**Background**

Nurseries and families with a garden want a pedal tricycle for children of about two to four years. It has one wheel in front, two behind, a saddle, a handlebar and an open tray behind the saddle for toys and sand. It is ridden on paving and grass, and stays out in sun, rain and wet sand.

**Goals**

- The sitting face is 280 to 360 mm above the floor.
- One turn of the pedals moves it 0.6 to 0.9 m.
- The steering stops at 40 to 50 degrees each way.
- It stays upright across a 10 degree slope with a 25 kg child, whose weight acts 150 mm above the saddle.
- The tray holds at least 5 litres and carries 5 kg.
- It weighs no more than 6 kg, so that an adult can carry it in one hand.

**Constraints**

- It passes a 550 mm garden gate.
- It bears 500 N on the saddle, 250 N on the middle of one pedal and 30 Nm of twist on the steering, without lasting bend or slip.
- The pedals stay at least 25 mm above flat ground in every position.
- Toy safety rules apply. Gaps between moving parts within a child's reach are under 5 mm, or 12 mm and more.
- Nothing comes off when it is lifted or turned over.
- Volume is 20,000 a year. Cost matters: this is a middle-priced toy, below the specialist nursery ranges.
- The maker builds outdoor toys and light garden goods. It has metal cutting, forming, joining and finishing, woodworking and general machining. Outside suppliers mould plastics, rubber and foam, cast light metals, sew covers and sell standard hardware.

**Design reasoning**

**What the child does to it**

The worst loads are 500 N on the saddle, perhaps all on its nose, 250 N on one pedal, and 30 Nm on the steering when it is forced against its stop. Wet sand will get into every bearing, so I want few of them, plain and loose.

**Drive and wheel sizes**

A chain to the rear would let me choose the ratio, but it needs two sprockets, a guard against fingers and a way for the rear wheels to differ in corners. Pedals straight on the front wheel need none of that. The distance per turn is then the wheel's circumference, so 0.6 to 0.9 m allows 191 to 286 mm of diameter. I take 280 mm, which gives 0.88 m. A 240 mm wheel would turn 250 N on a pedal into 125 N at the floor instead of 107 N, but at full lock its pedals would clear the ground by only 9 mm. Both rear wheels run free.

The larger wheel and its longer fork lift the head by 39 mm. The main tube therefore falls at 47 degrees, to pass under the saddle's nose, and the saddle stands 20 mm higher than a 240 mm wheel would ask. That also keeps the pedals as far from it.

Rear wheels of 280 mm would stand above the sides of a low tray. At 170 mm they stay below its rim, and the tray can use nearly the whole width between them.

The slope alone would need a track of only about 295 mm. The tray asks for more: 372 mm wide, it leads to a 414 mm track. With a 500 mm wheelbase and the saddle bolt 303 mm behind the front axle, the tipping line passes 116 mm from the rider's weight. That weight is 487 mm up, so it tips near atan(116/487) = 13 degrees.

**One tube or two**

Two 22 x 1.5 tubes could run from the head to the two rear wheels. Together they have 193 mm² of steel and a section modulus of 928 mm³. One 32 x 1.5 tube has 144 mm² and 1,047 mm³, with one bend instead of several. I take the single tube in S235. With 500 N on the saddle's nose the front wheel carries 336 N, and the tube sees 336 x 278 = 93 Nm at the post's foot, or 89 MPa.

It ends in a pressed cross member, the step plate, 350 mm wide in 2 mm sheet. Its folded ears carry a loose 12 mm axle and its flat back carries the tray. A 25 x 1.5 post holds a 3 mm saddle plate. With 500 N on the saddle's nose, 170 mm ahead of the post's top, the post sees 85 Nm / 614 mm³ = 138 MPa.

**The crank, and how anything gets onto it**

The crank is one 10 mm rod with a 60 mm throw, bent in one plane. A 250 N push acts 98 mm outside the middle of the fork bearing, giving 24.5 Nm of bending and 15 Nm of torsion: about 280 MPa combined. Mild steel would yield, and so would an 8 mm rod in S355. A 10 mm rod in S355 holds with a margin of 1.25.

A bent rod means that wheel and bearings must thread over the bends. The wheel centre is therefore two like PP dishes with wide hubs, screwed together over a 4 mm plate welded on the rod. The plate centres and drives them. Larger dishes are harder to thread, so I keep them at 202 mm across and let 44 mm of tyre make up the wheel. Split bearings would add pieces and a joint line. I use one-piece acetal bearings with the underside of the bore bell-mouthed to pass the bends, plugged into the fork's legs and held by a screw each. The price is that a downward push bears on only the middle few millimetres of that underside.

**Steering**

The fork is one 22 x 1.5 tube bent to an inverted U. A 25.4 x 1.5 stem welded on it turns in two HDPE bushes. The head leans back 10 degrees and the legs 8 degrees more, which puts the tyre's contact within 2 mm of the steering axis. The support point hardly moves when the wheel is turned, but nothing centres the bar except the child.

Past 45 degrees the front wheel pushes more sideways than forwards, so I stop it there. A lug behind the head tube runs in a closed slot in the crown ring. The slot is 4.8 mm wide, too narrow for a 5 mm finger probe.

The bar could be welded to the stem, but then the fork could not be passed up through the head. A cross bolt would weaken both tubes. I use a bicycle's quill: one M6 bolt draws a wedge up the sloped end of a spigot, and both clamp in the stem. I estimate that this slips between 30 and 38 Nm, so friction alone may leave no margin, and a slip would take the steering from the child. The spigot is therefore turned from 25 mm bar and milled to leave two tongues, which sit in slots in the stem's top. They carry 30 Nm by themselves with 1,270 N each, 11.85 mm from the axis. On 1.3 x 8 mm of contact that is 122 MPa, with S355 on both sides. Their play lets the bar turn by 1 degree at most. The bar is 22 x 2 in S355, because the bolt's hole cuts its top. With 250 N on one grip, about 190 mm out, I estimate 150 MPa there. A collar between bar and upper bush keeps the fork from dropping out.

**Making it at 20,000 a year**

Tubes and rod are bent on CNC machines, with one bend radius for each piece. Plates are stamped, each in one thickness. MIG welding in jigs joins frame, fork, bar and crank, which are then powder coated. Closed hollows get a vent or a drain, and running bores allow for the coat: crank, pedals, stem and rear wheels keep 0.24 to 0.44 mm of play.

Saddle, tray, pedals and wheel centres are injection moulded in UV-stabilised PP, bushes and collar in HDPE, grips in TPE. That asks for even walls, ribs and draft. Tyres are poured polyurethane foam, which cannot puncture. Screws, nuts, washers, spacers, end plugs, push-on retainers and axle caps are bought.

**Order of assembly**

1. Press the clinch nuts into the step plate before it is welded in, and the bushes into the head tube once the frame is coated.
2. Fit plugs, grips, bolt and wedge to the bar, and stretch the rear tyres onto their centres.
3. Thread one dish, the front tyre and the other dish over the crank, and screw them together. Thread on the bearings, plug them into the fork and screw them fast. Drop a retainer into each pedal and push the pedals on.
4. Pass the stem up through the head, add the collar, lower the bar's tongues into the stem's slots, and tighten the bolt to 10 Nm.
5. Slide in the rear axle, then fit spacers, wheels, washers and caps. Fasten tray and saddle.

**Check against the brief**

- Saddle height: met, about 335 to 346 mm.
- Distance per turn: met, 0.88 m.
- Steering stop: met, 45 degrees each way.
- Slope: met, about 13 degrees.
- Tray: met for volume, about 6 litres to the brim. The 5 kg load is to be tested. The tray has no drain, so rain must be tipped out. Brimful, it would weigh 6 kg, more than the tray is meant to carry, so drain holes must be added in the floor, clear of the step plate.
- Mass: estimated at 5.6 kg, with tyre foam of 0.15 g/cm³. The tyres hold 2.2 litres of it, so foam above 0.34 g/cm³ would pass 6 kg. Integral-skin foam for tyres commonly has 0.3 to 0.5 g/cm³, which gives about 5.9 to 6.4 kg, so the limit isn't shown to be met. Before release, either the moulder must agree to a light enough foam or the steel pieces must lose weight. It is to be weighed.
- Gate: met, 482 mm over the axle caps.
- 500 N on the saddle: the frame sums hold. The saddle plate, the edge of the post's notch, the weld at the main tube's rear end and the saddle's nose, which overhangs its plate by 94 mm, are to be tested.
- 250 N on a pedal: met for the crank by the sum above. The strength of the plastic pedals and fork bearings, and the bearings' wear, are to be tested.
- 30 Nm on the steering: the tongues hold it by the sum above. The stop's lug meets the end of its slot with 30 Nm / 19 mm = 1,580 N, or 150 MPa on 3.5 x 3 mm. If the quill slips, the tongues stop the bar within 1 degree. Whether its friction prevents even that is to be tested.
- Pedal clearance: met without a rider. Straight ahead a pedal clears the floor by 66 mm when level and 49 mm at its worst angle. At full lock the leaning head tilts the axle by sin 45 x sin 10 = 0.12, which costs 23 mm at the pedal's end. That leaves about 43 mm level and 29 mm on edge. A 240 mm wheel would leave 23 and 9 mm, and a 270 mm wheel 24 mm on edge, which is just too little. The 280 mm wheel has 4 mm to spare, and how far its foam sinks under a rider is to be tested.
- Finger gaps: to be tested. The tyre clears the fork's crown by 13 mm, the rear tyres clear the tray by 13 mm, and the rear wheels' ribs clear the step plate by 14.5 mm when pushed inward. But the spaces where the crank bends beside bearings and pedals narrow below 12 mm, and need probing. Measured from the wheel's middle, they are 78.5 - 62.5 = 16 mm wide at the bearing's rim and 109 - 96 = 13 mm at the pedal's edge. The bend's inside radius is 15 - 5 = 10 mm, so a 12 mm probe should go in to within 2 mm of the rod.
- Lifting and turning over: to be tested, since bar and fork hang on the quill's friction.
- Other toy safety rules: not shown. Small parts, edges, coating and plastics are to be tested to EN 71.
- Sun, rain and wet sand: not shown. Rust where sand wears the coat off crank and stem, and ageing of foam and grips, are to be tested.
- Cost: not costed. Tooling and piece prices at 20,000 a year are to be worked out and compared with middle-priced toys.

design.py (build123d, millimetres) builds the pieces and their assembly, and ends with product, the parts list, where each made piece names the folder of its shop programs.

FILE: design.py
"""Toddler's tricycle: welded tube frame, pedals on the front wheel, tray over the rear axle."""
from math import cos, radians, sin, sqrt, tan

from build123d import *


# Layout
FRONT_R, REAR_R, TYRE_W = 140, 85, 43
WHEELBASE, TRACK = 500, 414
RAKE, FORK_LEAN = 10, 8  # the steering axis leans back, and the fork's legs lean further
STEER, LOCK = 22, 45
CRANK_TURN, PEDAL_TURNS = -11, (-12, 11)
DRAFT, PLAY, FLOAT = 0.6, 0.4, 0.5  # of mouldings; in running bores; along axles
M6_CLEAR, M6_CORE = 6.6, 5  # ISO 273 clearance and tap drill for M6

# Steering head; heights run up the steering axis from the middle of the fork's crown
TUBE_D, TUBE_WALL = 22, 1.5
FORK_HALF, FORK_H, FORK_BEND, FORK_TIP = 51, 164, 34, 17
STEM_D, STEM_WALL, STEM_FOOT, STEM_TOP, STEM_DRAIN = 25.4, 1.5, 3, 110, 10  # a 1 inch steerer tube
RING_D, RING_BORE, RING_T, STOP_SLOT = 34, 25.6, 4, 4.8
HEAD_D, HEAD_L, HEAD_AT = 35, 73, 25
HEAD_BORE, BUSH_TIGHT, BUSH_BORE, BUSH_L, BUSH_D, BUSH_FLANGE = 32.2, 0.2, 26.1, 14, 34.2, 2.5
COLLAR_D, COLLAR_H = 37, 22
COLLAR_WALL, COLLAR_BORE = 3, 23
LUG_W, LUG_T, LUG_L = 10, 3, 25
SPIGOT_D, SPIGOT_L, SPIGOT_BORE, NECK_D, NECK_HOLE, NECK_L = 22, 43, 7.5, 15.8, 16, 23
TONGUE_W, TONGUE_H, TONGUE_D = 8, 8, 25  # they stay above the upper bush
WEDGE_L, WEDGE_BEVEL, WEDGE_TIGHT = 22, 60, 0.06  # the stem gives by so much when the bolt is tight
BOLT_L = 80  # ISO 4762 M6: its 24 mm of thread reach above the wedge when that is drawn tight
BAR_AT, BAR_BEND, BOLT_HOLE = 129, 44, 11.2
BAR_HALF = [(43, 0, 0), (123, -26, 139), (220, 16, 137)]
BAR_WALL, BAR_DRAIN, WEEP_D, END_PLUG_H, END_PLUG_L = 2, 23, 3, 3, 14
GRIP_D, GRIP_L, GRIP_DEPTH, FLARE_D, FLARE_AT, GRIP_RIBS = 28, 81, 72, 46, 77, 32
GRIP_TIGHT = 1

# Frame
MAIN_D, MAIN_AT, MAIN_SLOPE = 32, 81, 47
MAIN_BEND, DRAIN_D, DRAIN_AT = 96, 4, 18
POST_D, POST_AT, POST_LEAN = 25, 313, 18
SEAT_W, SEAT_L, SEAT_T, SEAT_LIP, SEAT_Y, SEAT_VENT = 44, 120, 3, 16, 15, 30  # saddle plate
STEP_L, STEP_T, STEP_TOP, STEP_LIP = 80, 2, 42, 38
STEP_RELIEF, STEP_NOTCH, STEP_GAP, EAR_R = 4, 32.4, 1, 16
CLINCH_D, CLINCH_H, CLINCH_HOLE, CLINCH_SHANK = 11, 4, 8.7, 0.9  # self-clinching nut M6
AXLE_D, AXLE_HOLE, AXLE_CHAMFER, AXLE_TIP = 12, 12.5, 1, 7
WASHER_D, WASHER_BORE, WASHER_T = 24, 13, 2.5  # ISO 7089 M12
SPACER_L = 10  # leaves room for a 12 mm finger probe between each rear wheel and the step plate's ear

# Crank and pedals
ROD_D, ROD_BEND, ROD_CHAMFER, THROW, ARM_IN, ARM_OUT = 10, 15, 1, 60, 80, 94
DRIVE_W, DRIVE_T, DRIVE_CORNER, DRIVE_BORE, DRIVE_R, DRIVE_HOLE = 72, 4, 10, 10.4, 36, 8.6  # drive plate
PEDAL_L, PEDAL_W, PEDAL_H, PEDAL_AT = 80, 56, 27, 149
PEDAL_RINGS, RING_PITCH, PEDAL_RIB, SLIT = 4, 4.4, 2.4, 2.8
PEDAL_END, PEDAL_FLOAT = 3.3, 0.2  # the floor of its bore, and the room before it
RETAINER_D, RETAINER_T, CAP_D, CAP_H = 18.4, 1.9, 26, 9.5  # push-on washers for 10 and 12 mm shafts
BITE = 0.04
HUB_D, HUB_END = 32, 39
BEARING_D, BEARING_EDGE = 31, 6
BEARING_BORE, BEARING_WALL, PLUG_D, PLUG_L, PLUG_CORE, PLUG_BOSS = 10.5, 3, 18.8, 30, 11.4, 7.5
BELL = [(0, 0.1), (2, 0.15), (4, 0.65), (6, 1.8), (8, 3.9), (10, 8.8), (12, 16)]  # how far the bore's underside drops, from its middle outward
SCREW_AT, SCREW_CLEAR, PILOT = 36, 4.5, 3.3  # for 4.2 mm tapping screws

# Wheels
WALL, RIB, SPOKES = 2.5, 1.8, 8
FRONT_SEAT, REAR_SEAT, BEAD, FLANGE, FRONT_STRETCH, REAR_STRETCH = 96, 63, 17, 5, 0.01, 0.03
RIM_KEYS, KEY_H, BOSS_D, HEAD_SEAT, HEAD_RECESS = 16, 3.5, 8.6, 21.5, 8.8
FRONT_DISH = 26
FRONT_CROWN, FRONT_GROOVE, FRONT_GROOVES = 5.5, 2.2, (-17.5, -12.5, -5.5, 5.5, 12.5, 17.5)
REAR_CROWN, REAR_GROOVE, REAR_GROOVES = 2.5, 3.2, [7.2 * k for k in range(-2, 3)]
REAR_HUB, REAR_HUB_D = 21.5, 19

# Saddle: half its outline as (x, y, corner radius) about the bolt
SADDLE_Y, SADDLE_Z, SADDLE_H, SADDLE_WALL = 303, 307, 28, 3
SADDLE_HALF = [(18.5, -139, 14), (28, -34, 90), (100, 30, 48), (99, 100, 38)]
SADDLE_BACK = (0, 111, 500)
SADDLE_EDGE, SADDLE_DRAFT, SADDLE_CROWN, SADDLE_DIP, DIP_AT = 10, 4, 1000, 1800, -90
GRID, GRID_COUNT, GRID_LINE, GRID_H, BORDER = 12, (15, 23), 1, 0.6, 12.5
BAND_RIBS, BAND_PITCH, BAND_GROOVE, BAND_H = 5, 4, 1.8, 0.5
RECESS_D, RECESS = 13, 2
SADDLE_RIBS, SADDLE_RIB, SADDLE_PITCH, SADDLE_KEELS, SADDLE_SEAT = 4, 2.4, 30, 13, 12  # its ribs stand on the plate at this height

# Tray
TRAY_W, TRAY_L, TRAY_H, TRAY_CORNER, TRAY_SLOPE = 372, 308, 68, 45, 14
RIM_W, RIM_H, FLOOR_R = 9, 9, 17
TRAY_RIBS, TRAY_PITCH, TRAY_RIB_L, TRAY_RIB_R, TRAY_RIB_Y = 7, 35, 194, 4, 6
TRAY_SCREWS = 121

# Places
SLOPE = tan(radians(DRAFT))
LOW = (Align.CENTER, Align.CENTER, Align.MIN)
HEAD = Pos(0, 0, FRONT_R) * Rot(-RAKE - FORK_LEAN, 0, 0) * Pos(0, 0, FORK_H) * Rot(FORK_LEAN, 0, 0)
STEM = HEAD * Rot(0, 0, STEER)
FORK = STEM * Rot(-FORK_LEAN, 0, 0) * Pos(0, 0, -FORK_H)
CRANK = FORK * Rot(CRANK_TURN, 0, 0)
SPREAD = STEM_D - 2 * STEM_WALL - SPIGOT_D + WEDGE_TIGHT  # the bolt spreads spigot and wedge against opposite sides of the stem's bore
BAR = STEM * Pos(0, -SPREAD / 2, BAR_AT)
SPIGOT = BAR * Pos(0, 0, STEM_TOP - BAR_AT)
WEDGE = SPIGOT * Pos(0, SPREAD, SPREAD * tan(radians(WEDGE_BEVEL)) - SPIGOT_L)
MAIN = Pos((HEAD * Pos(0, 0, MAIN_AT)).position)
REAR = Pos(0, WHEELBASE, REAR_R)
SADDLE = Pos(0, SADDLE_Y, SADDLE_Z)
DOWN = Vector(0, cos(radians(MAIN_SLOPE)), -sin(radians(MAIN_SLOPE)))
POST = MAIN * Pos(DOWN * POST_AT) * Rot(-POST_LEAN, 0, 0)
POST_L = (SADDLE_Z + SADDLE_SEAT - SEAT_T - POST.position.Z) / cos(radians(POST_LEAN))
STEP_W = TRACK - 2 * (REAR_HUB + FLOAT + SPACER_L)
AXLE_L = TRACK + 2 * (REAR_HUB + FLOAT + WASHER_T + AXLE_TIP)
RING_AT = HEAD_AT - BUSH_FLANGE - RING_T
COLLAR_AT = HEAD_AT + HEAD_L + BUSH_FLANGE + FLOAT
MAIN_DROP = MAIN.position.Z - (REAR_R + STEP_TOP - STEP_T - STEP_GAP - MAIN_D / 2)
BOSSES = [Rot(0, 0, 45 + 90 * k) * Pos(DRIVE_R, 0, 0) for k in range(4)]

# Centre lines of the bent pieces
MAIN_PATH = [(0, 0, 0), tuple(DOWN * MAIN_DROP / -DOWN.Z), (0, WHEELBASE + STEP_L / 2 - STEP_T - 0.3 - MAIN.position.Y, -MAIN_DROP)]
DRAIN = Vector(MAIN_PATH[-1]) - Vector(0, DRAIN_AT, MAIN_D / 2)
FORK_PATH = [(-FORK_HALF, 0, FORK_TIP), (-FORK_HALF, 0, FORK_H), (FORK_HALF, 0, FORK_H), (FORK_HALF, 0, FORK_TIP)]
BAR_PATH = [(-x, y, z) for x, y, z in BAR_HALF[::-1]] + BAR_HALF
CRANK_HALF = [(ARM_IN, 0, 0), (ARM_OUT, THROW, 0), (PEDAL_AT + PEDAL_L / 2 - PEDAL_END - PEDAL_FLOAT, THROW, 0)]
CRANK_PATH = [(-x, -y, z) for x, y, z in CRANK_HALF[::-1]] + CRANK_HALF


def bent(corners, radius, d, wall=0):
    """Tube or rod along a centre line with one bend radius."""
    with BuildPart() as part:
        with BuildLine() as path:
            FilletPolyline(*corners, radius=radius)
        with BuildSketch(Plane(path.line @ 0, z_dir=path.line % 0)):
            Circle(d / 2)
            if wall:
                Circle(d / 2 - wall, mode=Mode.SUBTRACT)
        sweep()
    return part.part


def ring(d, bore, length):
    with BuildPart() as part:
        with BuildSketch():
            Circle(d / 2)
            Circle(bore / 2, mode=Mode.SUBTRACT)
        extrude(amount=length)
    return part.part


def make_main_tube():  # its rear end passes over the axle and butts on the step plate's rear lip
    with BuildPart() as part:
        add(bent(MAIN_PATH, MAIN_BEND, MAIN_D, TUBE_WALL))
        Cylinder(HEAD_D / 2, HEAD_L, rotation=(-RAKE, 0, 0), mode=Mode.SUBTRACT)
        with Locations(DRAIN):  # vent and drain
            Cylinder(DRAIN_D / 2, MAIN_D / 2, mode=Mode.SUBTRACT)
    return part.part


def make_head_tube():
    return ring(HEAD_D, HEAD_BORE, HEAD_L)


def make_stop_lug():  # behind the head tube
    with BuildPart() as part:
        Box(LUG_W, LUG_T, LUG_L, align=LOW)
    return part.part


def make_saddle_post():
    with BuildPart() as part:
        add(ring(POST_D, POST_D - 2 * TUBE_WALL, POST_L + POST_D))
        split(bisect_by=Plane(Pos(0, 0, POST_L) * Rot(POST_LEAN, 0, 0)), keep=Keep.BOTTOM)
        Cylinder(MAIN_D / 2, 2 * MAIN_D, rotation=(POST_LEAN - MAIN_SLOPE - 90, 0, 0), mode=Mode.SUBTRACT)
    return part.part


def channel(width, depth, t, top):
    """Section of a plate that is folded down at both sides, over a radius of its thickness."""
    with BuildSketch() as section:
        with Locations((0, top - depth)):
            RectangleRounded(width, 2 * depth, 2 * t)
            RectangleRounded(width - 2 * t, 2 * (depth - t), t, mode=Mode.SUBTRACT)
        split(bisect_by=Plane.ZX.offset(top - depth))
    return section.sketch


def make_saddle_plate():  # reaches back under the saddle's wide part; the second hole vents the post
    with BuildPart() as part:
        with BuildSketch(Plane.XZ.offset(-SEAT_Y)):
            add(channel(SEAT_W, SEAT_LIP, SEAT_T, 0))
        extrude(amount=SEAT_L / 2, both=True)
        fillet(part.edges().filter_by(Axis.X).group_by(Axis.Z)[0], 2 * SEAT_T)
        with Locations((0, 0), (0, SEAT_VENT)):
            Hole(M6_CLEAR / 2)
    return part.part


def make_step_plate():  # carries the rear axle in its ears and the tray on its back
    inset = 2 * STEP_T + STEP_RELIEF
    with BuildPart() as part:
        with BuildSketch(Plane.YZ):
            add(channel(STEP_L, STEP_LIP, STEP_T, STEP_TOP))
        extrude(amount=STEP_W / 2 - inset, both=True)
        with BuildSketch(Plane.XZ):
            add(channel(STEP_W, STEP_TOP + EAR_R, STEP_T, STEP_TOP))
        extrude(amount=STEP_L / 2 - inset, both=True)
        fillet(part.edges().filter_by(Axis.X).group_by(Axis.Z)[0], EAR_R)
        with Locations((0, -STEP_L / 2, STEP_TOP)):
            Box(STEP_NOTCH, 2 * inset, 3 * STEP_LIP, mode=Mode.SUBTRACT)
        fillet(part.edges().filter_by(Axis.Z).group_by(Axis.Z)[-1], STEP_T)
        fillet(part.edges().filter_by(Axis.Y).group_by(Axis.Z)[1], 2 * STEP_T)
        Cylinder(AXLE_HOLE / 2, 2 * STEP_W, rotation=(0, 90, 0), mode=Mode.SUBTRACT)
        with Locations((TRAY_SCREWS, 0, STEP_TOP), (-TRAY_SCREWS, 0, STEP_TOP)):
            Hole(CLINCH_HOLE / 2)
    return part.part


def make_rear_axle():  # slides through the step plate's ears once the frame is coated
    with BuildPart() as part:
        Cylinder(AXLE_D / 2, AXLE_L)
        chamfer(part.edges().filter_by(GeomType.CIRCLE), AXLE_CHAMFER)
    return part.part


def make_fork():
    with BuildPart() as part:
        add(bent(FORK_PATH, FORK_BEND, TUBE_D, TUBE_WALL))
        with BuildSketch(Plane.XZ):  # screw holes in the back of the legs
            with Locations((FORK_HALF, SCREW_AT), (-FORK_HALF, SCREW_AT)):
                Circle(SCREW_CLEAR / 2)
        extrude(amount=-TUBE_D, mode=Mode.SUBTRACT)
    return part.part


def make_stem():  # notched for the crown, slotted for the spigot's tongues, and drained behind
    with BuildPart() as part:
        add(ring(STEM_D, STEM_D - 2 * STEM_WALL, STEM_TOP))
        split(bisect_by=Plane.XY.offset(STEM_FOOT))
        Cylinder(TUBE_D / 2, 2 * STEM_D, rotation=(0, 90, 0), mode=Mode.SUBTRACT)
        with BuildSketch(Plane.XZ), Locations((0, STEM_DRAIN)):
            Circle(WEEP_D / 2)
        extrude(amount=-STEM_D, mode=Mode.SUBTRACT)
        with Locations((0, -SPREAD / 2, STEM_TOP)):  # in line with the clamped spigot
            Box(2 * STEM_D, TONGUE_W + PLAY, 2 * (TONGUE_H + 1), mode=Mode.SUBTRACT)
    return part.part


def stop_sector(radius, beside):
    """What the lug sweeps from lock to lock, and so much beside it, out to a radius."""
    with BuildSketch() as sector:
        with Locations(Rot(0, 0, -LOCK) * Pos(LUG_W / 2 + beside, 0)):
            Rectangle(2 * radius, radius, align=(Align.MAX, Align.MIN))
        split(bisect_by=Plane.YZ)
        Circle(radius, mode=Mode.INTERSECT)
        mirror(about=Plane.YZ)
    return sector.sketch


def make_crown_ring():  # carries the lower bush; the lug runs in its closed slot, which is too narrow for a 5 mm finger probe
    with BuildPart() as part:
        with BuildSketch() as plan:
            add(stop_sector(RING_D / 2 + STOP_SLOT + RING_T, RING_T + 1))
            Circle(RING_D / 2)
            fillet(plan.vertices().filter_by(lambda v: abs(v.X) > RING_D / 2 + 1), RING_T)
            with BuildSketch(mode=Mode.SUBTRACT) as slot:
                add(stop_sector(RING_D / 2 + STOP_SLOT, 0))
                Circle(RING_D / 2, mode=Mode.SUBTRACT)
                fillet(slot.vertices().filter_by(lambda v: abs(v.X) > 1), 0.7)
            Circle(RING_BORE / 2, mode=Mode.SUBTRACT)
        extrude(amount=RING_T)
    return part.part


def make_stem_wedge():  # tapped M6; the bolt draws it up the spigot's slope, and both clamp in the stem
    with BuildPart() as part:
        with Locations((0, 0, -WEDGE_L)):
            add(ring(SPIGOT_D, 6, 2 * WEDGE_L))
        split(bisect_by=Plane(Rot(WEDGE_BEVEL, 0, 0)), keep=Keep.BOTTOM)
    return part.part


def make_handlebar():
    with BuildPart() as part:
        add(bent(BAR_PATH, BAR_BEND, TUBE_D, BAR_WALL))
        Cylinder(BOLT_HOLE / 2, TUBE_D, align=LOW, mode=Mode.SUBTRACT)
        with Locations((0, 0, -TUBE_D)):  # for the spigot's neck
            Cylinder(NECK_HOLE / 2, TUBE_D, align=LOW, mode=Mode.SUBTRACT)
        with Locations((BAR_DRAIN, 0, -TUBE_D / 2)):  # drain
            Cylinder(WEEP_D / 2, TUBE_D / 2, mode=Mode.SUBTRACT)
    return part.part


def make_bar_spigot():  # a bicycle's quill, welded round its neck under the bar; the bolt bears on the neck, so the weld takes no preload
    with BuildPart() as part:
        add(ring(NECK_D, SPIGOT_BORE, NECK_L))
        with Locations((0, 0, -2 * SPIGOT_L)):
            add(ring(SPIGOT_D, SPIGOT_BORE, 2 * SPIGOT_L))
        split(bisect_by=Plane(Pos(0, 0, -SPIGOT_L) * Rot(WEDGE_BEVEL, 0, 0)))
        with BuildSketch(Plane.XY.offset(-TONGUE_H)):  # two tongues, which keep the bar from turning in the stem
            Rectangle(TONGUE_D, TONGUE_W)
            Circle(TONGUE_D / 2, mode=Mode.INTERSECT)
            Circle(NECK_D / 2, mode=Mode.SUBTRACT)
        extrude(amount=TONGUE_H)
    return part.part


def make_steering_bush():  # pressed in, its bore closes by about the interference
    bore, seat = BUSH_BORE / 2, (HEAD_BORE + BUSH_TIGHT) / 2
    with BuildPart() as part:
        with BuildSketch(Plane.XZ):
            Polygon((bore, 0), (bore + BUSH_L * SLOPE, -BUSH_L), (seat - 0.7, -BUSH_L), (seat, 2 - BUSH_L), (seat, 0),
                    (BUSH_D / 2, 0), (BUSH_D / 2, BUSH_FLANGE), (bore + 0.8, BUSH_FLANGE), (bore, BUSH_FLANGE - 0.8), align=None)
        revolve(axis=Axis.Z)
    return part.part


def make_collar():  # the bar lies in its saddle; it covers the weld, and carries the fork when the tricycle is lifted
    with BuildPart() as part:
        with BuildSketch():
            Circle(COLLAR_D / 2)
        extrude(amount=COLLAR_H, taper=1)
        fillet(part.edges().sort_by(Axis.Z)[-1], 4)
        with BuildSketch():  # hollow, with four ribs that centre it on the stem
            Circle(COLLAR_D / 2 - COLLAR_WALL)
            with PolarLocations(COLLAR_D / 2, 4, start_angle=45):
                Rectangle(COLLAR_D - STEM_D - 2 * PLAY, RIB, mode=Mode.SUBTRACT)
        extrude(amount=COLLAR_H - COLLAR_WALL, taper=1, mode=Mode.SUBTRACT)
        with BuildSketch(Plane.XY.offset(COLLAR_H)):
            Circle(COLLAR_BORE / 2)
        extrude(amount=-COLLAR_WALL, taper=-1, mode=Mode.SUBTRACT)
        with Locations((0, -SPREAD / 2, BAR_AT - COLLAR_AT)):
            Cylinder(TUBE_D / 2, 2 * COLLAR_D, rotation=(0, 90, 0), mode=Mode.SUBTRACT)
    return part.part


def make_grip():
    r, flare, neck = GRIP_D / 2, FLARE_D / 2, FLARE_AT - 13
    bore, lean = (TUBE_D - GRIP_TIGHT) / 2, GRIP_DEPTH / 2 * tan(radians(0.5))
    with BuildPart() as part:
        with BuildSketch(Plane.XZ):
            with BuildLine():
                Polyline((6, GRIP_DEPTH + 3), (0, GRIP_DEPTH + 3), (0, GRIP_DEPTH), (bore - lean, GRIP_DEPTH), (bore + lean, 1), (bore + 0.7, 0),
                         (r - 0.9, 0), (r - 0.8, 4), (r - 0.1, 6), (r, neck))
                TangentArc((r, neck), (flare, FLARE_AT), tangent=(0.05, 1))
                Line((flare, FLARE_AT), (flare, GRIP_L - 3))
                RadiusArc((flare, GRIP_L - 3), (flare - 3, GRIP_L), -3)
                TangentArc((6, GRIP_DEPTH + 3), (flare - 3, GRIP_L), tangent=(1, 0))
            make_face()
        revolve(axis=Axis.Z)
        with BuildPart(mode=Mode.PRIVATE) as flute:
            with BuildSketch(Plane.XZ):
                with BuildLine():
                    Polyline((flare - 2.6, FLARE_AT), (flare - 3.5, GRIP_L + 1), (flare + 1, GRIP_L + 1), (flare + 1, 3), (r - 0.75, 3), (r - 0.75, neck + 1))
                    TangentArc((r - 0.75, neck + 1), (flare - 2.6, FLARE_AT), tangent=(0, 1))
                make_face()
            revolve(axis=Axis.Z, revolution_arc=0.32 * 360 / GRIP_RIBS)
        with PolarLocations(0, GRIP_RIBS, start_angle=0.34 * 360 / GRIP_RIBS):
            add(flute.part, mode=Mode.SUBTRACT)
    return part.part


def make_crank():
    with BuildPart() as part:
        add(bent(CRANK_PATH, ROD_BEND, ROD_D))
        chamfer(part.faces().filter_by(GeomType.PLANE).edges(), ROD_CHAMFER)
    return part.part


def make_drive_plate():  # welded on the middle of the crank; it centres and drives the dishes by their bosses
    with BuildPart() as part:
        with BuildSketch():
            RectangleRounded(DRIVE_W, DRIVE_W, DRIVE_CORNER)
            Circle(DRIVE_BORE / 2, mode=Mode.SUBTRACT)
            with Locations(BOSSES):
                Circle(DRIVE_HOLE / 2, mode=Mode.SUBTRACT)
        extrude(amount=DRIVE_T / 2, both=True)
    return part.part


def pedal_bore():  # blind: its floor meets the rod's end and stops the pedal inward, the retainer stops it outward
    r, floor, mouth = (ROD_D + PLAY) / 2, PEDAL_L / 2 - PEDAL_END, PEDAL_RINGS * RING_PITCH - PEDAL_L / 2
    with BuildPart() as part:
        with BuildSketch():
            Polygon((floor, 0), (floor, r), (mouth, r), (-PEDAL_L, r + (PEDAL_L + mouth) * SLOPE), (-PEDAL_L, 0), align=None)
        revolve(axis=Axis.X)
    return part.part

def make_pedal():
    top = PEDAL_H / 2
    inner = (PEDAL_RINGS - 1) * RING_PITCH + PEDAL_RIB
    with BuildPart() as part:
        with BuildSketch():
            SlotOverall(PEDAL_L, PEDAL_W)
        extrude(amount=top, taper=1)
        fillet(part.edges().group_by(Axis.Z)[-1], 1)
        with BuildSketch(Plane.XY.offset(top)):
            SlotOverall(PEDAL_L - 2 * inner, PEDAL_W - 2 * inner)
            with Locations((SLIT / 2 + PEDAL_RIB / 2, 0), (-SLIT / 2 - PEDAL_RIB / 2, 0)):
                Rectangle(PEDAL_RIB, PEDAL_W, mode=Mode.SUBTRACT)
        extrude(amount=-top, taper=1, mode=Mode.SUBTRACT)
        with BuildPart(mode=Mode.SUBTRACT):
            for k in range(1, PEDAL_RINGS):
                outer, inner = (k - 1) * RING_PITCH + PEDAL_RIB, k * RING_PITCH
                with BuildSketch(Plane.XY.offset(top)):
                    SlotOverall(PEDAL_L - 2 * outer, PEDAL_W - 2 * outer)
                    SlotOverall(PEDAL_L - 2 * inner, PEDAL_W - 2 * inner, mode=Mode.SUBTRACT)
                extrude(amount=WALL / 2 - top, taper=1)
            Cylinder(ROD_D / 2 + PEDAL_RIB, PEDAL_L, rotation=(0, 90, 0), mode=Mode.SUBTRACT)
        mirror(about=Plane.XY)
        add(pedal_bore(), mode=Mode.SUBTRACT)
    return part.part


def bearing_bore():  # its underside is bell-mouthed, so that it threads over the crank's bends
    with BuildPart() as part:
        for z, drop in BELL:
            with BuildSketch(Plane.XY.offset(z)), Locations((0, -drop / 2)):
                SlotCenterToCenter(drop, BEARING_BORE + 2 * z * SLOPE, rotation=90)
        loft()
        mirror(about=Plane.XY)
    return part.part

def make_fork_bearing():  # one eye round the crank, and a plug in the leg; +z faces the hub
    r, plug, top, half, wall = BEARING_D / 2, PLUG_D / 2, FORK_TIP + PLUG_L, FORK_HALF - HUB_END - FLOAT, BEARING_WALL
    sleeve, window = BEARING_BORE / 2 + wall, 2 * (top - wall - SCREW_AT)
    with BuildPart() as part:
        with BuildSketch(Plane.XZ) as section:
            Polygon((0, -half), (r - 0.3, -half), (r, 0), (r - 0.3, half), (0, half), align=None)
            fillet(section.vertices().sort_by_distance((r, -half))[0], BEARING_EDGE)
        revolve(axis=Axis.Z)
        with BuildSketch():
            Polygon((0, 0), (TUBE_D / 2, 0), (TUBE_D / 2, FORK_TIP), (plug, FORK_TIP), (plug, top - 2), (plug - 0.7, top - 0.5), (0, top), align=None)
        revolve(axis=Axis.Y)
        with BuildPart(mode=Mode.SUBTRACT):  # cored from the hub's side, round a sleeve and a cross of ribs
            with BuildSketch(Plane.XY.offset(half)):
                Circle(r - wall)
            extrude(amount=wall + 0.5 - 2 * half, taper=1)
            for width, end in ((TUBE_D - 2 * wall, FORK_TIP - wall), (PLUG_CORE, SCREW_AT - window / 2 - wall)):
                with BuildSketch(Plane.XY.offset(half)):
                    Rectangle(width, end, align=(Align.CENTER, Align.MIN))
                core = extrude(amount=-half - width / 2, taper=1, mode=Mode.PRIVATE)
                add(core.fillet(width / 2 - 1.5, core.edges().filter_by(Axis.Y).group_by(Axis.Z)[0]))
            with BuildSketch(Plane.XY.offset(-half)):
                Circle(sleeve + 0.2)
                Rectangle(wall + 0.4, 2 * top)
                Rectangle(BEARING_D, wall + 0.4)
            extrude(amount=2 * half, taper=1, mode=Mode.SUBTRACT)
            with BuildSketch(Plane.XY.offset(-half)):
                Rectangle(2 * sleeve - 1, r, align=(Align.CENTER, Align.MAX))
            extrude(amount=2 * wall, taper=1, mode=Mode.SUBTRACT)
        with BuildPart(mode=Mode.SUBTRACT):  # windows round the screw's boss
            with BuildSketch(Plane.XY.offset(half)), Locations((0, SCREW_AT)):
                Rectangle(PLUG_CORE, window)
                Rectangle(wall, window, mode=Mode.SUBTRACT)
            extrude(amount=-half, taper=1)
            mirror(about=Plane.XY)
            with Locations((0, SCREW_AT, 0)):
                Cylinder(PLUG_BOSS / 2, TUBE_D, rotation=(0, 90, 0), mode=Mode.SUBTRACT)
        add(bearing_bore(), mode=Mode.SUBTRACT)
        with Locations((0, SCREW_AT, 0)):
            Cylinder(PILOT / 2, TUBE_D, rotation=(0, 90, 0), mode=Mode.SUBTRACT)
    return part.part


def rim_keys(play):  # they key the driven tyre to the rim
    with BuildPart() as part:
        with BuildSketch(Plane.XY.offset(BEAD)), PolarLocations(FRONT_SEAT + KEY_H + play - (KEY_H + 1.5) / 2, RIM_KEYS, start_angle=180 / RIM_KEYS):
            Rectangle(KEY_H + 1.5, WALL + 2 * play)
        extrude(amount=-BEAD, taper=DRAFT)
    return part.part


def make_front_dish():
    """Half the wheel's centre: a domed face with its hub and half the rim. Four screws clamp two of them on the drive plate."""
    seat, hub, lean = FRONT_SEAT, HUB_D / 2 + 0.3, BEAD * tan(radians(1))
    with BuildPart() as part:
        with BuildSketch(Plane.XZ):
            with BuildLine():
                Polyline((hub, FRONT_DISH), (HUB_D / 2, HUB_END), (0, HUB_END), (0, 0), (seat - lean - 0.8, 0), (seat - lean, 2), (seat, BEAD),
                         (seat + FLANGE, BEAD), (seat + FLANGE, BEAD + WALL))
                TangentArc((hub, FRONT_DISH), (seat + FLANGE, BEAD + WALL), tangent=(1, 0))
            make_face()
        revolve(axis=Axis.Z)
        add(rim_keys(0))
        with BuildPart(mode=Mode.SUBTRACT):  # hollow, with ribs and bosses
            with BuildSketch(Plane.XZ):
                with BuildLine():
                    Polyline((hub, FRONT_DISH - WALL), (hub - lean, 0), (seat - WALL - lean, 0), (seat - WALL - 2 * lean, BEAD + 0.8))
                    TangentArc((hub, FRONT_DISH - WALL), (seat - WALL - 2 * lean, BEAD + 0.8), tangent=(1, 0))
                make_face()
            revolve(axis=Axis.Z)
            with BuildSketch(Plane.XY.offset(FRONT_DISH)), PolarLocations(seat / 2 + hub / 2, SPOKES):
                Rectangle(seat, RIB)
            extrude(amount=-FRONT_DISH, taper=DRAFT, mode=Mode.SUBTRACT)
            with Locations([at * Pos(0, 0, HEAD_SEAT - WALL) for at in BOSSES[::2]]):
                Cone(HEAD_RECESS / 2 + RIB, HEAD_RECESS / 2 + 2, FRONT_DISH - HEAD_SEAT + WALL, align=LOW, mode=Mode.SUBTRACT)
        with BuildSketch():  # room for the drive plate
            Rectangle(DRIVE_W + 2, DRIVE_W + 2)
        extrude(amount=DRIVE_T / 2, taper=DRAFT, mode=Mode.SUBTRACT)
        with Locations([at * Pos(0, 0, 0.1) for at in BOSSES]):
            Cone(BOSS_D / 2 - FRONT_DISH * SLOPE, BOSS_D / 2, FRONT_DISH - WALL, align=LOW)
        with Locations([at * Pos(0, 0, HEAD_SEAT) for at in BOSSES[::2]]):  # sunk screw heads
            Cone(HEAD_RECESS / 2, HEAD_RECESS / 2 + 0.2, FRONT_DISH - HEAD_SEAT, align=LOW, mode=Mode.SUBTRACT)
        add(dish_cores(), mode=Mode.SUBTRACT)
    return part.part


def dish_cores():  # the hub's passage is wide enough to thread over the crank's bends; screw holes and pilots in turn
    with BuildPart() as part:
        Cone(HUB_D / 2 - WALL + HUB_END * SLOPE, HUB_D / 2 - WALL, HUB_END, align=LOW)
        with Locations(BOSSES[::2]):
            Cone(SCREW_CLEAR / 2 + HEAD_SEAT * SLOPE, SCREW_CLEAR / 2, HEAD_SEAT, align=LOW)
        with Locations(BOSSES[1::2]):
            Cone(PILOT / 2 + 0.1, PILOT / 2 - 0.1, HEAD_SEAT + 1, align=LOW)
    return part.part


def make_rear_wheel_centre():  # one moulding: hub, ribbed web and a channel for the tyre
    seat, hub, side, lean = REAR_SEAT, REAR_HUB_D / 2, BEAD + WALL, BEAD * tan(radians(1))
    with BuildPart() as part:
        with BuildSketch(Plane.XZ) as section:
            Polygon((0, 0), (seat - lean, 0), (seat, BEAD), (seat + FLANGE, BEAD + lean), (seat + FLANGE, side), (seat - WALL, side),
                    (seat - WALL - lean, WALL / 2), (hub + lean, WALL / 2), (hub, REAR_HUB), (0, REAR_HUB), align=None)
            fillet(section.vertices().group_by(Axis.Y)[1], 1)
        revolve(axis=Axis.Z)
        with BuildSketch(), PolarLocations(seat / 2, SPOKES):
            Rectangle(seat - WALL, RIB)
        extrude(amount=BEAD, taper=DRAFT)
        mirror(about=Plane.XY)
        Hole((AXLE_D + PLAY) / 2)
    return part.part


def tyre(radius, seat, stretch, crown, grooves, groove_d):
    """Solid tyre with grooves round a crowned tread."""
    # It is stretched onto its rim: the bore is at its moulded size, the tread at its fitted one
    w, bore, lip = TYRE_W / 2, seat * (1 - stretch), (seat + FLANGE) * (1 - stretch)
    arc_r = (w * w + crown * crown) / (2 * crown)
    with BuildPart() as part:
        with BuildSketch(Plane.XZ) as section:
            with BuildLine():
                side = Polyline((bore - 0.3, 0), (bore, BEAD), (lip, BEAD), (lip + 0.1, BEAD + WALL), (seat + FLANGE + 3, w), (radius - crown, w))
                mirror(side, about=Plane.XZ)
                ThreePointArc((radius - crown, w), (radius, 0), (radius - crown, -w))
            make_face()
            fillet(section.vertices().group_by(Axis.X)[-1], 3)
            with Locations([(radius - arc_r + sqrt(arc_r**2 - z * z), z) for z in grooves]):
                Circle(groove_d / 2, mode=Mode.SUBTRACT)
        revolve(axis=Axis.Z)
    return part.part


def make_front_tyre():
    with BuildPart() as part:
        add(tyre(FRONT_R, FRONT_SEAT, FRONT_STRETCH, FRONT_CROWN, FRONT_GROOVES, FRONT_GROOVE))
        with Locations(Pos(), Rot(180, 0, 0)):
            add(rim_keys(0.1), mode=Mode.SUBTRACT)
    return part.part


def make_rear_tyre():
    return tyre(REAR_R, REAR_SEAT, REAR_STRETCH, REAR_CROWN, REAR_GROOVES, REAR_GROOVE)


def saddle_plan(inset):
    corners = [*SADDLE_HALF, SADDLE_BACK, *[(-x, y, r) for x, y, r in SADDLE_HALF[::-1]]]
    with BuildSketch() as plan:
        with BuildLine():
            FilletPolyline(*[c[:2] for c in corners], radius=[c[2] for c in corners], close=True)
        make_face()
        if inset:
            offset(amount=-inset)
    return plan.sketch


def along_dip(section):
    """Sweeps a cross section along the saddle's dip."""
    axis = Axis((0, DIP_AT, SADDLE_H + SADDLE_DIP), (1, 0, 0))
    with BuildPart() as part:
        revolve(section.faces(), axis=axis, revolution_arc=10)
    return part.part.rotate(axis, -3)


def saddle_top(height):
    """All that lies under the sitting face, which is crowned across."""
    with BuildSketch(Plane.XZ.offset(-DIP_AT)) as section:
        with Locations((0, height - SADDLE_CROWN)):
            Circle(SADDLE_CROWN)
        Rectangle(240, 100, mode=Mode.INTERSECT)
    return along_dip(section.sketch)


def saddle_band():
    """Ribs down the middle."""
    with BuildSketch(Plane.XZ.offset(-DIP_AT)) as section:
        with Locations((0, SADDLE_H + BAND_H)):
            Rectangle(BAND_RIBS * BAND_PITCH - BAND_GROOVE, SADDLE_WALL, align=(Align.CENTER, Align.MAX))
            with GridLocations(BAND_PITCH, 1, BAND_RIBS - 1, 1):
                Rectangle(BAND_GROOVE, 1.8 * BAND_H, mode=Mode.SUBTRACT)
    with BuildPart() as part:
        with BuildSketch():
            add(saddle_plan(BORDER + GRID_LINE / 2))
            Circle(RECESS_D - 2, mode=Mode.SUBTRACT)
        extrude(amount=2 * SADDLE_H)
        add(along_dip(section.sketch), mode=Mode.INTERSECT)
    return part.part


def saddle_form(inset):
    with BuildPart() as part:
        extrude(saddle_plan(inset), amount=SADDLE_H + 14, taper=SADDLE_DRAFT)
        add(saddle_top(SADDLE_H - inset), mode=Mode.INTERSECT)
        fillet(part.faces().sort_by(Axis.Z)[-1].edges(), SADDLE_EDGE - inset)
    return part.part


def make_saddle():
    above = SADDLE_H + 10
    with BuildPart() as part:
        add(saddle_form(0))
        add(saddle_band())
        with BuildPart():  # raised grid
            with BuildSketch(Plane.XY.offset(SADDLE_H - 6)):
                with GridLocations(GRID, 1, GRID_COUNT[0], 1):
                    Rectangle(GRID_LINE, GRID * GRID_COUNT[1])
                with GridLocations(1, GRID, 1, GRID_COUNT[1]):
                    Rectangle(GRID * GRID_COUNT[0], GRID_LINE)
                Rectangle(2 * GRID - GRID_LINE, GRID * GRID_COUNT[1], mode=Mode.SUBTRACT)
                add(saddle_plan(BORDER), mode=Mode.INTERSECT)
                add(saddle_plan(BORDER) - saddle_plan(BORDER + GRID_LINE))
            extrude(amount=20)
            add(saddle_top(SADDLE_H + GRID_H), mode=Mode.INTERSECT)
        with BuildPart(mode=Mode.SUBTRACT):  # hollow underside with ribs
            add(saddle_form(SADDLE_WALL))
            with BuildSketch(Plane.XY.offset(above)):
                with Locations((0, SEAT_Y)), GridLocations(1, SADDLE_PITCH, 1, SADDLE_RIBS):
                    Rectangle(220, SADDLE_RIB)
                Rectangle(SADDLE_RIB, 300)
                with Locations((0, SEAT_Y)), GridLocations(2 * SADDLE_KEELS, 1, 2, 1):
                    Rectangle(SADDLE_RIB, SEAT_L + SADDLE_PITCH)
                Circle(RECESS_D / 2)
            extrude(amount=1 - above, taper=DRAFT, mode=Mode.SUBTRACT)
            with Locations((0, 0, SADDLE_H - RECESS - SADDLE_WALL)):
                Cone(RECESS_D / 2 + 1.5, RECESS_D / 2 + 2, 8, align=LOW, mode=Mode.SUBTRACT)
        with BuildSketch(), Locations((0, SEAT_Y)):  # the ribs straddle the plate, so that the saddle can't turn
            Rectangle(SEAT_W + 1.2, SEAT_L + 2)
        extrude(amount=SADDLE_SEAT, taper=DRAFT, mode=Mode.SUBTRACT)
        with Locations((0, 0, SADDLE_H - RECESS)):
            Cone(RECESS_D / 2 - 0.3, RECESS_D / 2 + 0.3, 8, align=LOW, mode=Mode.SUBTRACT)
        Cone(M6_CLEAR / 2 + 0.3, M6_CLEAR / 2, SADDLE_H - RECESS, align=LOW, mode=Mode.SUBTRACT)
    return part.part


def tray_level(height, inset):
    with BuildSketch(Plane.XY.offset(height)) as level:
        RectangleRounded(TRAY_W - 2 * inset, TRAY_L - 2 * inset, TRAY_CORNER - inset)
    return level.sketch


def bead(r):
    with BuildPart() as part:
        with BuildSketch():
            SlotCenterToCenter(TRAY_RIB_L, 2 * r, rotation=90)
            split(bisect_by=Plane.YZ)
        revolve(axis=Axis.Y, revolution_arc=-180)
    return part.part


def make_tray():
    lip = TRAY_H - RIM_H
    with BuildPart() as part:
        extrude(tray_level(TRAY_H, RIM_W - WALL), amount=-TRAY_H, taper=TRAY_SLOPE)
        fillet(part.edges().group_by(Axis.Z)[0], FLOOR_R + WALL)
        with BuildPart() as rim:  # turned out and down
            extrude(tray_level(lip, 0), amount=RIM_H, taper=2)
            fillet(rim.edges().group_by(Axis.Z)[-1], 3.5)
            with BuildPart(mode=Mode.SUBTRACT) as groove:
                extrude(tray_level(lip, WALL), amount=RIM_H - WALL, taper=2)
                fillet(groove.edges().group_by(Axis.Z)[-1], 1)
        with BuildPart(mode=Mode.SUBTRACT) as room:
            extrude(tray_level(TRAY_H, RIM_W), amount=WALL - TRAY_H, taper=TRAY_SLOPE)
            fillet(room.edges().group_by(Axis.Z)[0], FLOOR_R)
        fillet(part.faces().sort_by(Axis.Z)[-1].inner_wires()[0].edges(), 2)
        with Locations((0, TRAY_RIB_Y, 0)), GridLocations(TRAY_PITCH, 1, TRAY_RIBS, 1):  # beads, hollow beneath
            add(bead(TRAY_RIB_R))
            add(bead(TRAY_RIB_R - WALL), mode=Mode.SUBTRACT)
        with GridLocations(2 * TRAY_SCREWS, 1, 2, 1):
            Hole(M6_CLEAR / 2)
    return part.part


def screw(d, length, head_d, head_h, key):
    """Socket screw; a head under 0.6 d high is a button."""
    with BuildPart() as part:
        Cylinder(head_d / 2, head_h, align=LOW)
        fillet(part.edges().sort_by(Axis.Z)[-1], head_h - 0.5 if head_h < 0.6 * d else 0.5)
        with BuildSketch(Plane.XY.offset(head_h)):
            RegularPolygon(key / 2, 6, major_radius=False)
        extrude(amount=-0.55 * head_h, mode=Mode.SUBTRACT)
        with Locations((0, 0, -length)):
            Cylinder(d / 2, length, align=LOW)
    return part.part


def tapping_screw(length):
    with BuildPart() as part:
        with BuildSketch(Plane.XZ):
            Polygon((0, -length), (0.4, -length), (2.1, 3.4 - length), (2.1, 0), (4, 0), (4, 2), (2.6, 3.5), (0, 3.5), align=None)
        revolve(axis=Axis.Z)
    return part.part


def make_lock_nut():
    with BuildPart() as part:
        with BuildSketch():
            RegularPolygon(5, 6, major_radius=False)
        extrude(amount=5.2)
        Cylinder(4.7, 7, align=LOW)
        Hole(3)
    return part.part


def make_clinch_nut():
    with BuildPart() as part:
        add(ring(CLINCH_D, 6, CLINCH_H))
        with Locations((0, 0, -CLINCH_SHANK)):
            add(ring(CLINCH_HOLE, 6, CLINCH_SHANK))
    return part.part


def make_end_plug():  # covers the tube's cut edge inside the grip
    shank = TUBE_D - 2 * BAR_WALL + BITE
    with BuildPart() as part:
        Cylinder(TUBE_D / 2, END_PLUG_H, align=LOW)
        fillet(part.edges().sort_by(Axis.Z)[-1], 2)
        with Locations((0, 0, -END_PLUG_L)):
            add(ring(shank, shank - 5, END_PLUG_L))
    return part.part


def make_push_on_cap():  # its teeth bite the axle
    with BuildPart() as part:
        Cylinder(CAP_D / 2, CAP_H, align=LOW)
        fillet(part.edges().sort_by(Axis.Z)[-1], 5)
        Cylinder((AXLE_D - BITE) / 2, AXLE_TIP + 0.5, align=LOW, mode=Mode.SUBTRACT)
    return part.part


if __name__ == "__main__":
    SIDES = (Rot(0, 90, 0), Rot(0, -90, 0))
    WHEELS = [REAR * Pos(s * TRACK / 2, 0, 0) for s in (1, -1)]
    PEDALS = [CRANK * Pos(s * PEDAL_AT, s * THROW, 0) * Rot(turn, 0, 90 - 90 * s) for s, turn in zip((1, -1), PEDAL_TURNS)]
    LEGS = [FORK * Pos(s * FORK_HALF, 0, 0) for s in (1, -1)]
    ENDS = [BAR * Location(Plane(end, z_dir=Vector(end) - Vector(corner))) for end, corner in (BAR_PATH[:-3:-1], BAR_PATH[:2])]
    BOLTS = [REAR * Pos(s * TRAY_SCREWS, 0, STEP_TOP) for s in (1, -1)]
    UNDER = Rot(180, 0, 0)
    bush, grip, pedal, bearing, plug = make_steering_bush(), make_grip(), make_pedal(), make_fork_bearing(), make_end_plug()
    front_dish, rear_centre, rear_tyre = make_front_dish(), make_rear_wheel_centre(), make_rear_tyre()
    washer, retainer, cap = ring(WASHER_D, WASHER_BORE, WASHER_T), ring(RETAINER_D, ROD_D - BITE, RETAINER_T), make_push_on_cap()
    tray_screw, bearing_screw, wheel_screw, clinch_nut = screw(6, 10, 10.5, 3.3, 4), tapping_screw(19), tapping_screw(38), make_clinch_nut()

    assembly = Compound(children=[
        MAIN * make_main_tube(),  # Main tube-1
        HEAD * Pos(0, 0, HEAD_AT) * make_head_tube(),  # Head tube-1
        HEAD * Pos(0, HEAD_D / 2 + LUG_T / 2, RING_AT + FLOAT) * make_stop_lug(),  # Stop lug-1
        POST * make_saddle_post(),  # Saddle post-1
        SADDLE * Pos(0, 0, SADDLE_SEAT) * make_saddle_plate(),  # Saddle plate-1
        REAR * make_step_plate(),  # Step plate-1
        HEAD * Pos(0, 0, HEAD_AT + HEAD_L) * bush,  # Steering bush-1
        HEAD * Pos(0, 0, HEAD_AT) * UNDER * bush,  # Steering bush-2
        SADDLE * make_saddle(),  # Saddle-1
        SADDLE * Pos(0, 0, SADDLE_H - RECESS) * screw(6, 25, 10.5, 3.3, 4),  # Saddle screw-1
        SADDLE * Pos(0, 0, SADDLE_SEAT - SEAT_T) * UNDER * make_lock_nut(),  # Lock nut-1
        REAR * Pos(0, 0, STEP_TOP) * make_tray(),  # Tray-1
        *[at * Pos(0, 0, WALL) * tray_screw for at in BOLTS],  # Tray screw, thread lock
        *[at * Pos(0, 0, -STEP_T) * UNDER * clinch_nut for at in BOLTS],  # Clinch nut
        REAR * SIDES[0] * make_rear_axle(),  # Rear axle-1
        *[at * SIDES[0] * rear_centre for at in WHEELS],  # Rear wheel centre
        *[at * SIDES[0] * rear_tyre for at in WHEELS],  # Rear tyre
        *[REAR * side * Pos(0, 0, STEP_W / 2) * ring(WASHER_D, WASHER_BORE, SPACER_L) for side in SIDES],  # Spacer
        *[REAR * side * Pos(0, 0, TRACK / 2 + REAR_HUB + FLOAT) * washer for side in SIDES],  # Washer
        *[REAR * side * Pos(0, 0, AXLE_L / 2 - AXLE_TIP) * cap for side in SIDES],  # Axle cap
        FORK * make_fork(),  # Fork-1
        STEM * make_stem(),  # Stem-1
        STEM * Pos(0, 0, RING_AT) * make_crown_ring(),  # Crown ring-1
        WEDGE * make_stem_wedge(),  # Stem wedge-1
        STEM * Pos(0, 0, COLLAR_AT) * make_collar(),  # Collar-1
        BAR * make_handlebar(),  # Handlebar-1
        SPIGOT * make_bar_spigot(),  # Bar spigot-1
        SPIGOT * Pos(0, SPREAD, NECK_L) * screw(6, BOLT_L, 10, 6, 5),  # Bar bolt, thread lock-1
        *[at * plug for at in ENDS],  # End plug
        *[at * Pos(0, 0, END_PLUG_H - GRIP_DEPTH) * grip for at in ENDS],  # Grip
        *[at * Rot(90, turn, 0) * bearing for at, turn in zip(LEGS, (-90, 90))],  # Fork bearing
        *[at * Pos(0, TUBE_D / 2, SCREW_AT) * Rot(-90, 0, 0) * bearing_screw for at in LEGS],  # Bearing screw
        CRANK * make_crank(),  # Crank-1
        CRANK * SIDES[0] * make_drive_plate(),  # Drive plate-1
        *[CRANK * side * front_dish for side in SIDES],  # Front dish
        CRANK * SIDES[0] * make_front_tyre(),  # Front tyre-1
        *[CRANK * side * at * Pos(0, 0, HEAD_SEAT) * wheel_screw for side in SIDES for at in BOSSES[::2]],  # Wheel screw
        *[at * pedal for at in PEDALS],  # Pedal
        *[at * SIDES[0] * Pos(0, 0, -RETAINER_T / 2) * retainer for at in PEDALS],  # Pedal retainer
    ])

    def way(place, *v):
        return list((Location((0, 0, 0), place.orientation) * Pos(*v)).position)

    def copies(name, count):
        return [f"{name}-{k + 1}" for k in range(count)]

    def made(names, material, finish):
        return {name: {"folder": name.lower().replace(" ", "_"), "material": material, "finish": finish} for name in names.split(" + ")}

    def put(names, place, *v):
        return {"put": names.split(" + "), "from": list(Vector(way(place, *v)).normalized()), "travel": Vector(v).length}

    def hinge(name, on, place, axis=(1, 0, 0)):
        return {"name": name, "type": "hinge", "on": on, "moves": name, "at": list(place.position), "axis": way(place, *axis)}

    def pedalled(turn):
        level = RAKE + FORK_LEAN - CRANK_TURN - turn
        return {"front wheel": turn, "left pedal": level - PEDAL_TURNS[0], "right pedal": level - PEDAL_TURNS[1]}

    STEEL, BLUE, WHITE = "mild steel S235", "#0a7fd4 paint", "#f0f0ee plastic"
    product = {
        "name": "Child's tricycle",
        "yearly": 20000,
        "pieces": {
            **made("Main tube + Head tube + Saddle post + Saddle plate + Step plate + Fork + Drive plate", STEEL, BLUE),
            **made("Stop lug + Stem + Crown ring + Handlebar + Bar spigot + Crank", "structural steel S355", BLUE),
            **made("Rear axle + Stem wedge", STEEL, "zinc steel"),
            **made("Steering bush + Collar", "HDPE", WHITE),
            **made("Saddle + Pedal", "PP", WHITE),  # all PP is a UV-stabilised impact copolymer
            **made("Grip", "TPE", "#e8e6e0 plastic"),
            **made("Tray", "PP", "#0877cc plastic"),
            **made("Fork bearing", "acetal (POM)", "black plastic"),
            **made("Front dish + Rear wheel centre", "PP", "#1226b4 plastic"),
            **made("Front tyre + Rear tyre", "foam", "#dcd8ce rubber"),  # integral-skin polyurethane
            "Bar bolt, thread lock": {"bought": f"ISO4762 M6x{BOLT_L}", "finish": "zinc steel"},  # with a locking patch, tightened to 10 Nm
            "Saddle screw": {"bought": "ISO7380 M6x25", "finish": "white paint"},
            "Tray screw, thread lock": {"bought": "ISO7380 M6x10", "finish": "zinc steel"},  # with a locking patch; on PP, this and the saddle's get 1 Nm
            "Lock nut": {"bought": "ISO7040 M6"},
            "Clinch nut": {"bought": "CLINCH M6"},
            "Bearing screw": {"bought": "TAPPING 4.2x19"},
            "Wheel screw": {"bought": "TAPPING 4.2x38"},
            "End plug": {"bought": "ribbed end plug for a 22 x 2 tube", "material": "LDPE", "finish": WHITE, "grams": 3},
            "Spacer": {"bought": f"nylon spacer for M12, {WASHER_BORE} x {WASHER_D} x {SPACER_L}", "material": "PA6", "finish": "black plastic", "grams": 4},
            "Washer": {"bought": "ISO7089 M12"},
            "Axle cap": {"bought": "capped push-on washer for a 12 mm shaft", "material": "spring steel", "finish": "zinc steel", "grams": 4},
            "Pedal retainer": {"bought": "push-on washer for a 10 mm shaft", "material": "spring steel", "finish": "blackened steel", "grams": 1},
        },
        "bodies": {
            # the rear axle, its spacers and its washers are shut in and free to turn; they count with the frame
            "frame": ["Main tube-1"],
            "steering": ["Fork-1", "Stem-1", "Crown ring-1", "Stem wedge-1", "Collar-1", "Handlebar-1", "Bar spigot-1", "Bar bolt, thread lock-1",
                         *copies("Grip", 2), *copies("End plug", 2), *copies("Fork bearing", 2), *copies("Bearing screw", 2)],
            "front wheel": ["Crank-1", "Drive plate-1", "Front tyre-1", *copies("Front dish", 2), *copies("Wheel screw", 4), *copies("Pedal retainer", 2)],
            "left pedal": ["Pedal-1"], "right pedal": ["Pedal-2"],
            "left wheel": ["Rear wheel centre-1", "Rear tyre-1"], "right wheel": ["Rear wheel centre-2", "Rear tyre-2"],
        },
        "joins": [
            # MIG welds in jigs, the crown ring's from below; frame, fork, bar and crank are powder coated before any plastic goes on
            *[[f"{a}-1", f"{b}-1", "weld"] for a, b in (
                ("Head tube", "Main tube"), ("Stop lug", "Head tube"), ("Saddle post", "Main tube"), ("Saddle plate", "Saddle post"), ("Step plate", "Main tube"),
                ("Stem", "Fork"), ("Crown ring", "Stem"), ("Bar spigot", "Handlebar"), ("Drive plate", "Crank"))],
            # each tyre grips its rim by its stretch, between the flanges
            ["Front tyre-1", "Front dish-1", "press"], *[[f"Rear tyre-{k}", f"Rear wheel centre-{k}", "press"] for k in (1, 2)],
            *[[name, "Head tube-1", "press"] for name in copies("Steering bush", 2)],
            *[[name, "Step plate-1", "press"] for name in copies("Clinch nut", 2)],
            *[[name, "Handlebar-1", "press"] for name in copies("Grip", 2) + copies("End plug", 2)],
            # push-on washers hold by teeth that bite, not by a fit
            *[[name, "Crank-1", "press"] for name in copies("Pedal retainer", 2)],
            *[[name, "Rear axle-1", "press"] for name in copies("Axle cap", 2)],
        ],
        "joints": [
            {**hinge("steering", "frame", HEAD, (0, 0, 1)), "range": [-LOCK - STEER, LOCK - STEER], "holds_by": "hand"},
            hinge("front wheel", "steering", FORK),
            hinge("left pedal", "front wheel", PEDALS[0]), hinge("right pedal", "front wheel", PEDALS[1], (-1, 0, 0)),
            hinge("left wheel", "frame", WHEELS[0]), hinge("right wheel", "frame", WHEELS[1]),
        ],
        "stops": [{"joint": "steering", "at": s * LOCK - STEER, "between": ["Crown ring-1", "Stop lug-1"]} for s in (1, -1)],
        "rolls": {"along": [0, -1, 0], "wheels": [["front wheel", "Front tyre-1"], ["left wheel", "Rear tyre-1"], ["right wheel", "Rear tyre-2"]], "driven_by": "front wheel"},
        "order": [
            {"put": ["Main tube-1"]},
            put("Head tube-1", HEAD, 0, -40, 0), put("Stop lug-1", HEAD, 0, 0, -40),
            {"group": "step", "steps": [{"put": ["Step plate-1"]}, put("Clinch nut-1 + Clinch nut-2", REAR, 0, 0, -70)]}, put("@step", REAR, 0, 90, 0),
            put("Saddle post-1", POST, 0, 0, 40), put("Saddle plate-1", SADDLE, 0, 0, 20),
            put("Steering bush-1", HEAD, 0, 0, 30), put("Steering bush-2", HEAD, 0, 0, -50),
            {"group": "fork", "steps": [{"put": ["Stem-1"]}, put("Fork-1", STEM, 0, 0, -30), put("Crown ring-1", STEM, 0, 0, STEM_TOP)]},
            {"group": "bar", "steps": [
                {"put": ["Handlebar-1"]}, put("Bar spigot-1", BAR, 0, 0, -20),
                *[put(f"{name}-{k + 1}", at, 0, 0, 80) for name in ("End plug", "Grip") for k, at in enumerate(ENDS)],
                put("Bar bolt, thread lock-1", BAR, 0, 0, 100), put("Stem wedge-1", BAR, 0, 0, -50)]},
            *[{"group": name, "steps": [{"put": [f"Rear wheel centre-{k}"]}, put(f"Rear tyre-{k}", REAR, 60, 0, 0)]} for k, name in ((1, "left wheel"), (2, "right wheel"))],
            *[{"group": f"pedal {k + 1}", "steps": [{"put": [f"Pedal-{k + 1}"]}, put(f"Pedal retainer-{k + 1}", at, 0, 0, 30)]} for k, at in enumerate(PEDALS)],
            {"group": "front end", "steps": [
                {"put": ["Crank-1"]}, {"put": ["Drive plate-1"], "along": "Crank-1"},
                {"put": ["Front dish-1"], "along": "Crank-1"}, put("Front tyre-1", CRANK, -220, 0, 0), {"put": ["Front dish-2"], "along": "Crank-1"},
                put("Wheel screw-1 + Wheel screw-2", CRANK, 45, 0, 0), put("Wheel screw-3 + Wheel screw-4", CRANK, -45, 0, 0),
                *[{"put": [name], "along": "Crank-1"} for name in copies("Fork bearing", 2)],
                put("@fork", FORK, 0, 0, 130), put("Bearing screw-1 + Bearing screw-2", FORK, 0, 30, 0),
                put("@pedal 1", CRANK, 90, 0, 0), put("@pedal 2", CRANK, -90, 0, 0)]},
            put("@front end", STEM, 0, 0, -130), put("Collar-1", STEM, 0, 0, 40), put("@bar", STEM, 0, 0, 90),
            put("Rear axle-1", REAR, AXLE_L, 0, 0),
            *[put(name, REAR, 80, 0, 0) for name in ("Spacer-1", "@left wheel", "Washer-1", "Axle cap-1")],
            *[put(name, REAR, -80, 0, 0) for name in ("Spacer-2", "@right wheel", "Washer-2", "Axle cap-2")],
            put("Tray-1", REAR, 0, 0, 80), put("Tray screw, thread lock-1 + Tray screw, thread lock-2", REAR, 0, 0, 80),
            put("Saddle-1", SADDLE, 0, 0, 40), put("Saddle screw-1", SADDLE, 0, 0, 40), put("Lock nut-1", SADDLE, 0, 0, -20),
        ],
        "show": [{"move": {"steering": -STEER - 35}, "seconds": 1.2}, {"move": {"steering": -STEER, **pedalled(0)}, "seconds": 0.8},
                 {"move": pedalled(360), "seconds": 3, "steady": True}, {"move": {"steering": 0}, "seconds": 1}],
        "seat": "Saddle-1",
        "carries": [{"on": ["Saddle-1"], "newtons": 500}, {"on": ["Tray-1"], "newtons": 50}],
        "spec": {"use": "toy, outdoor", "loads": [{"on": "Pedal-2", "newtons": 250, "way": [0, 0, -1]}, {"joint": "steering", "newton_metres": 30}]},
    }
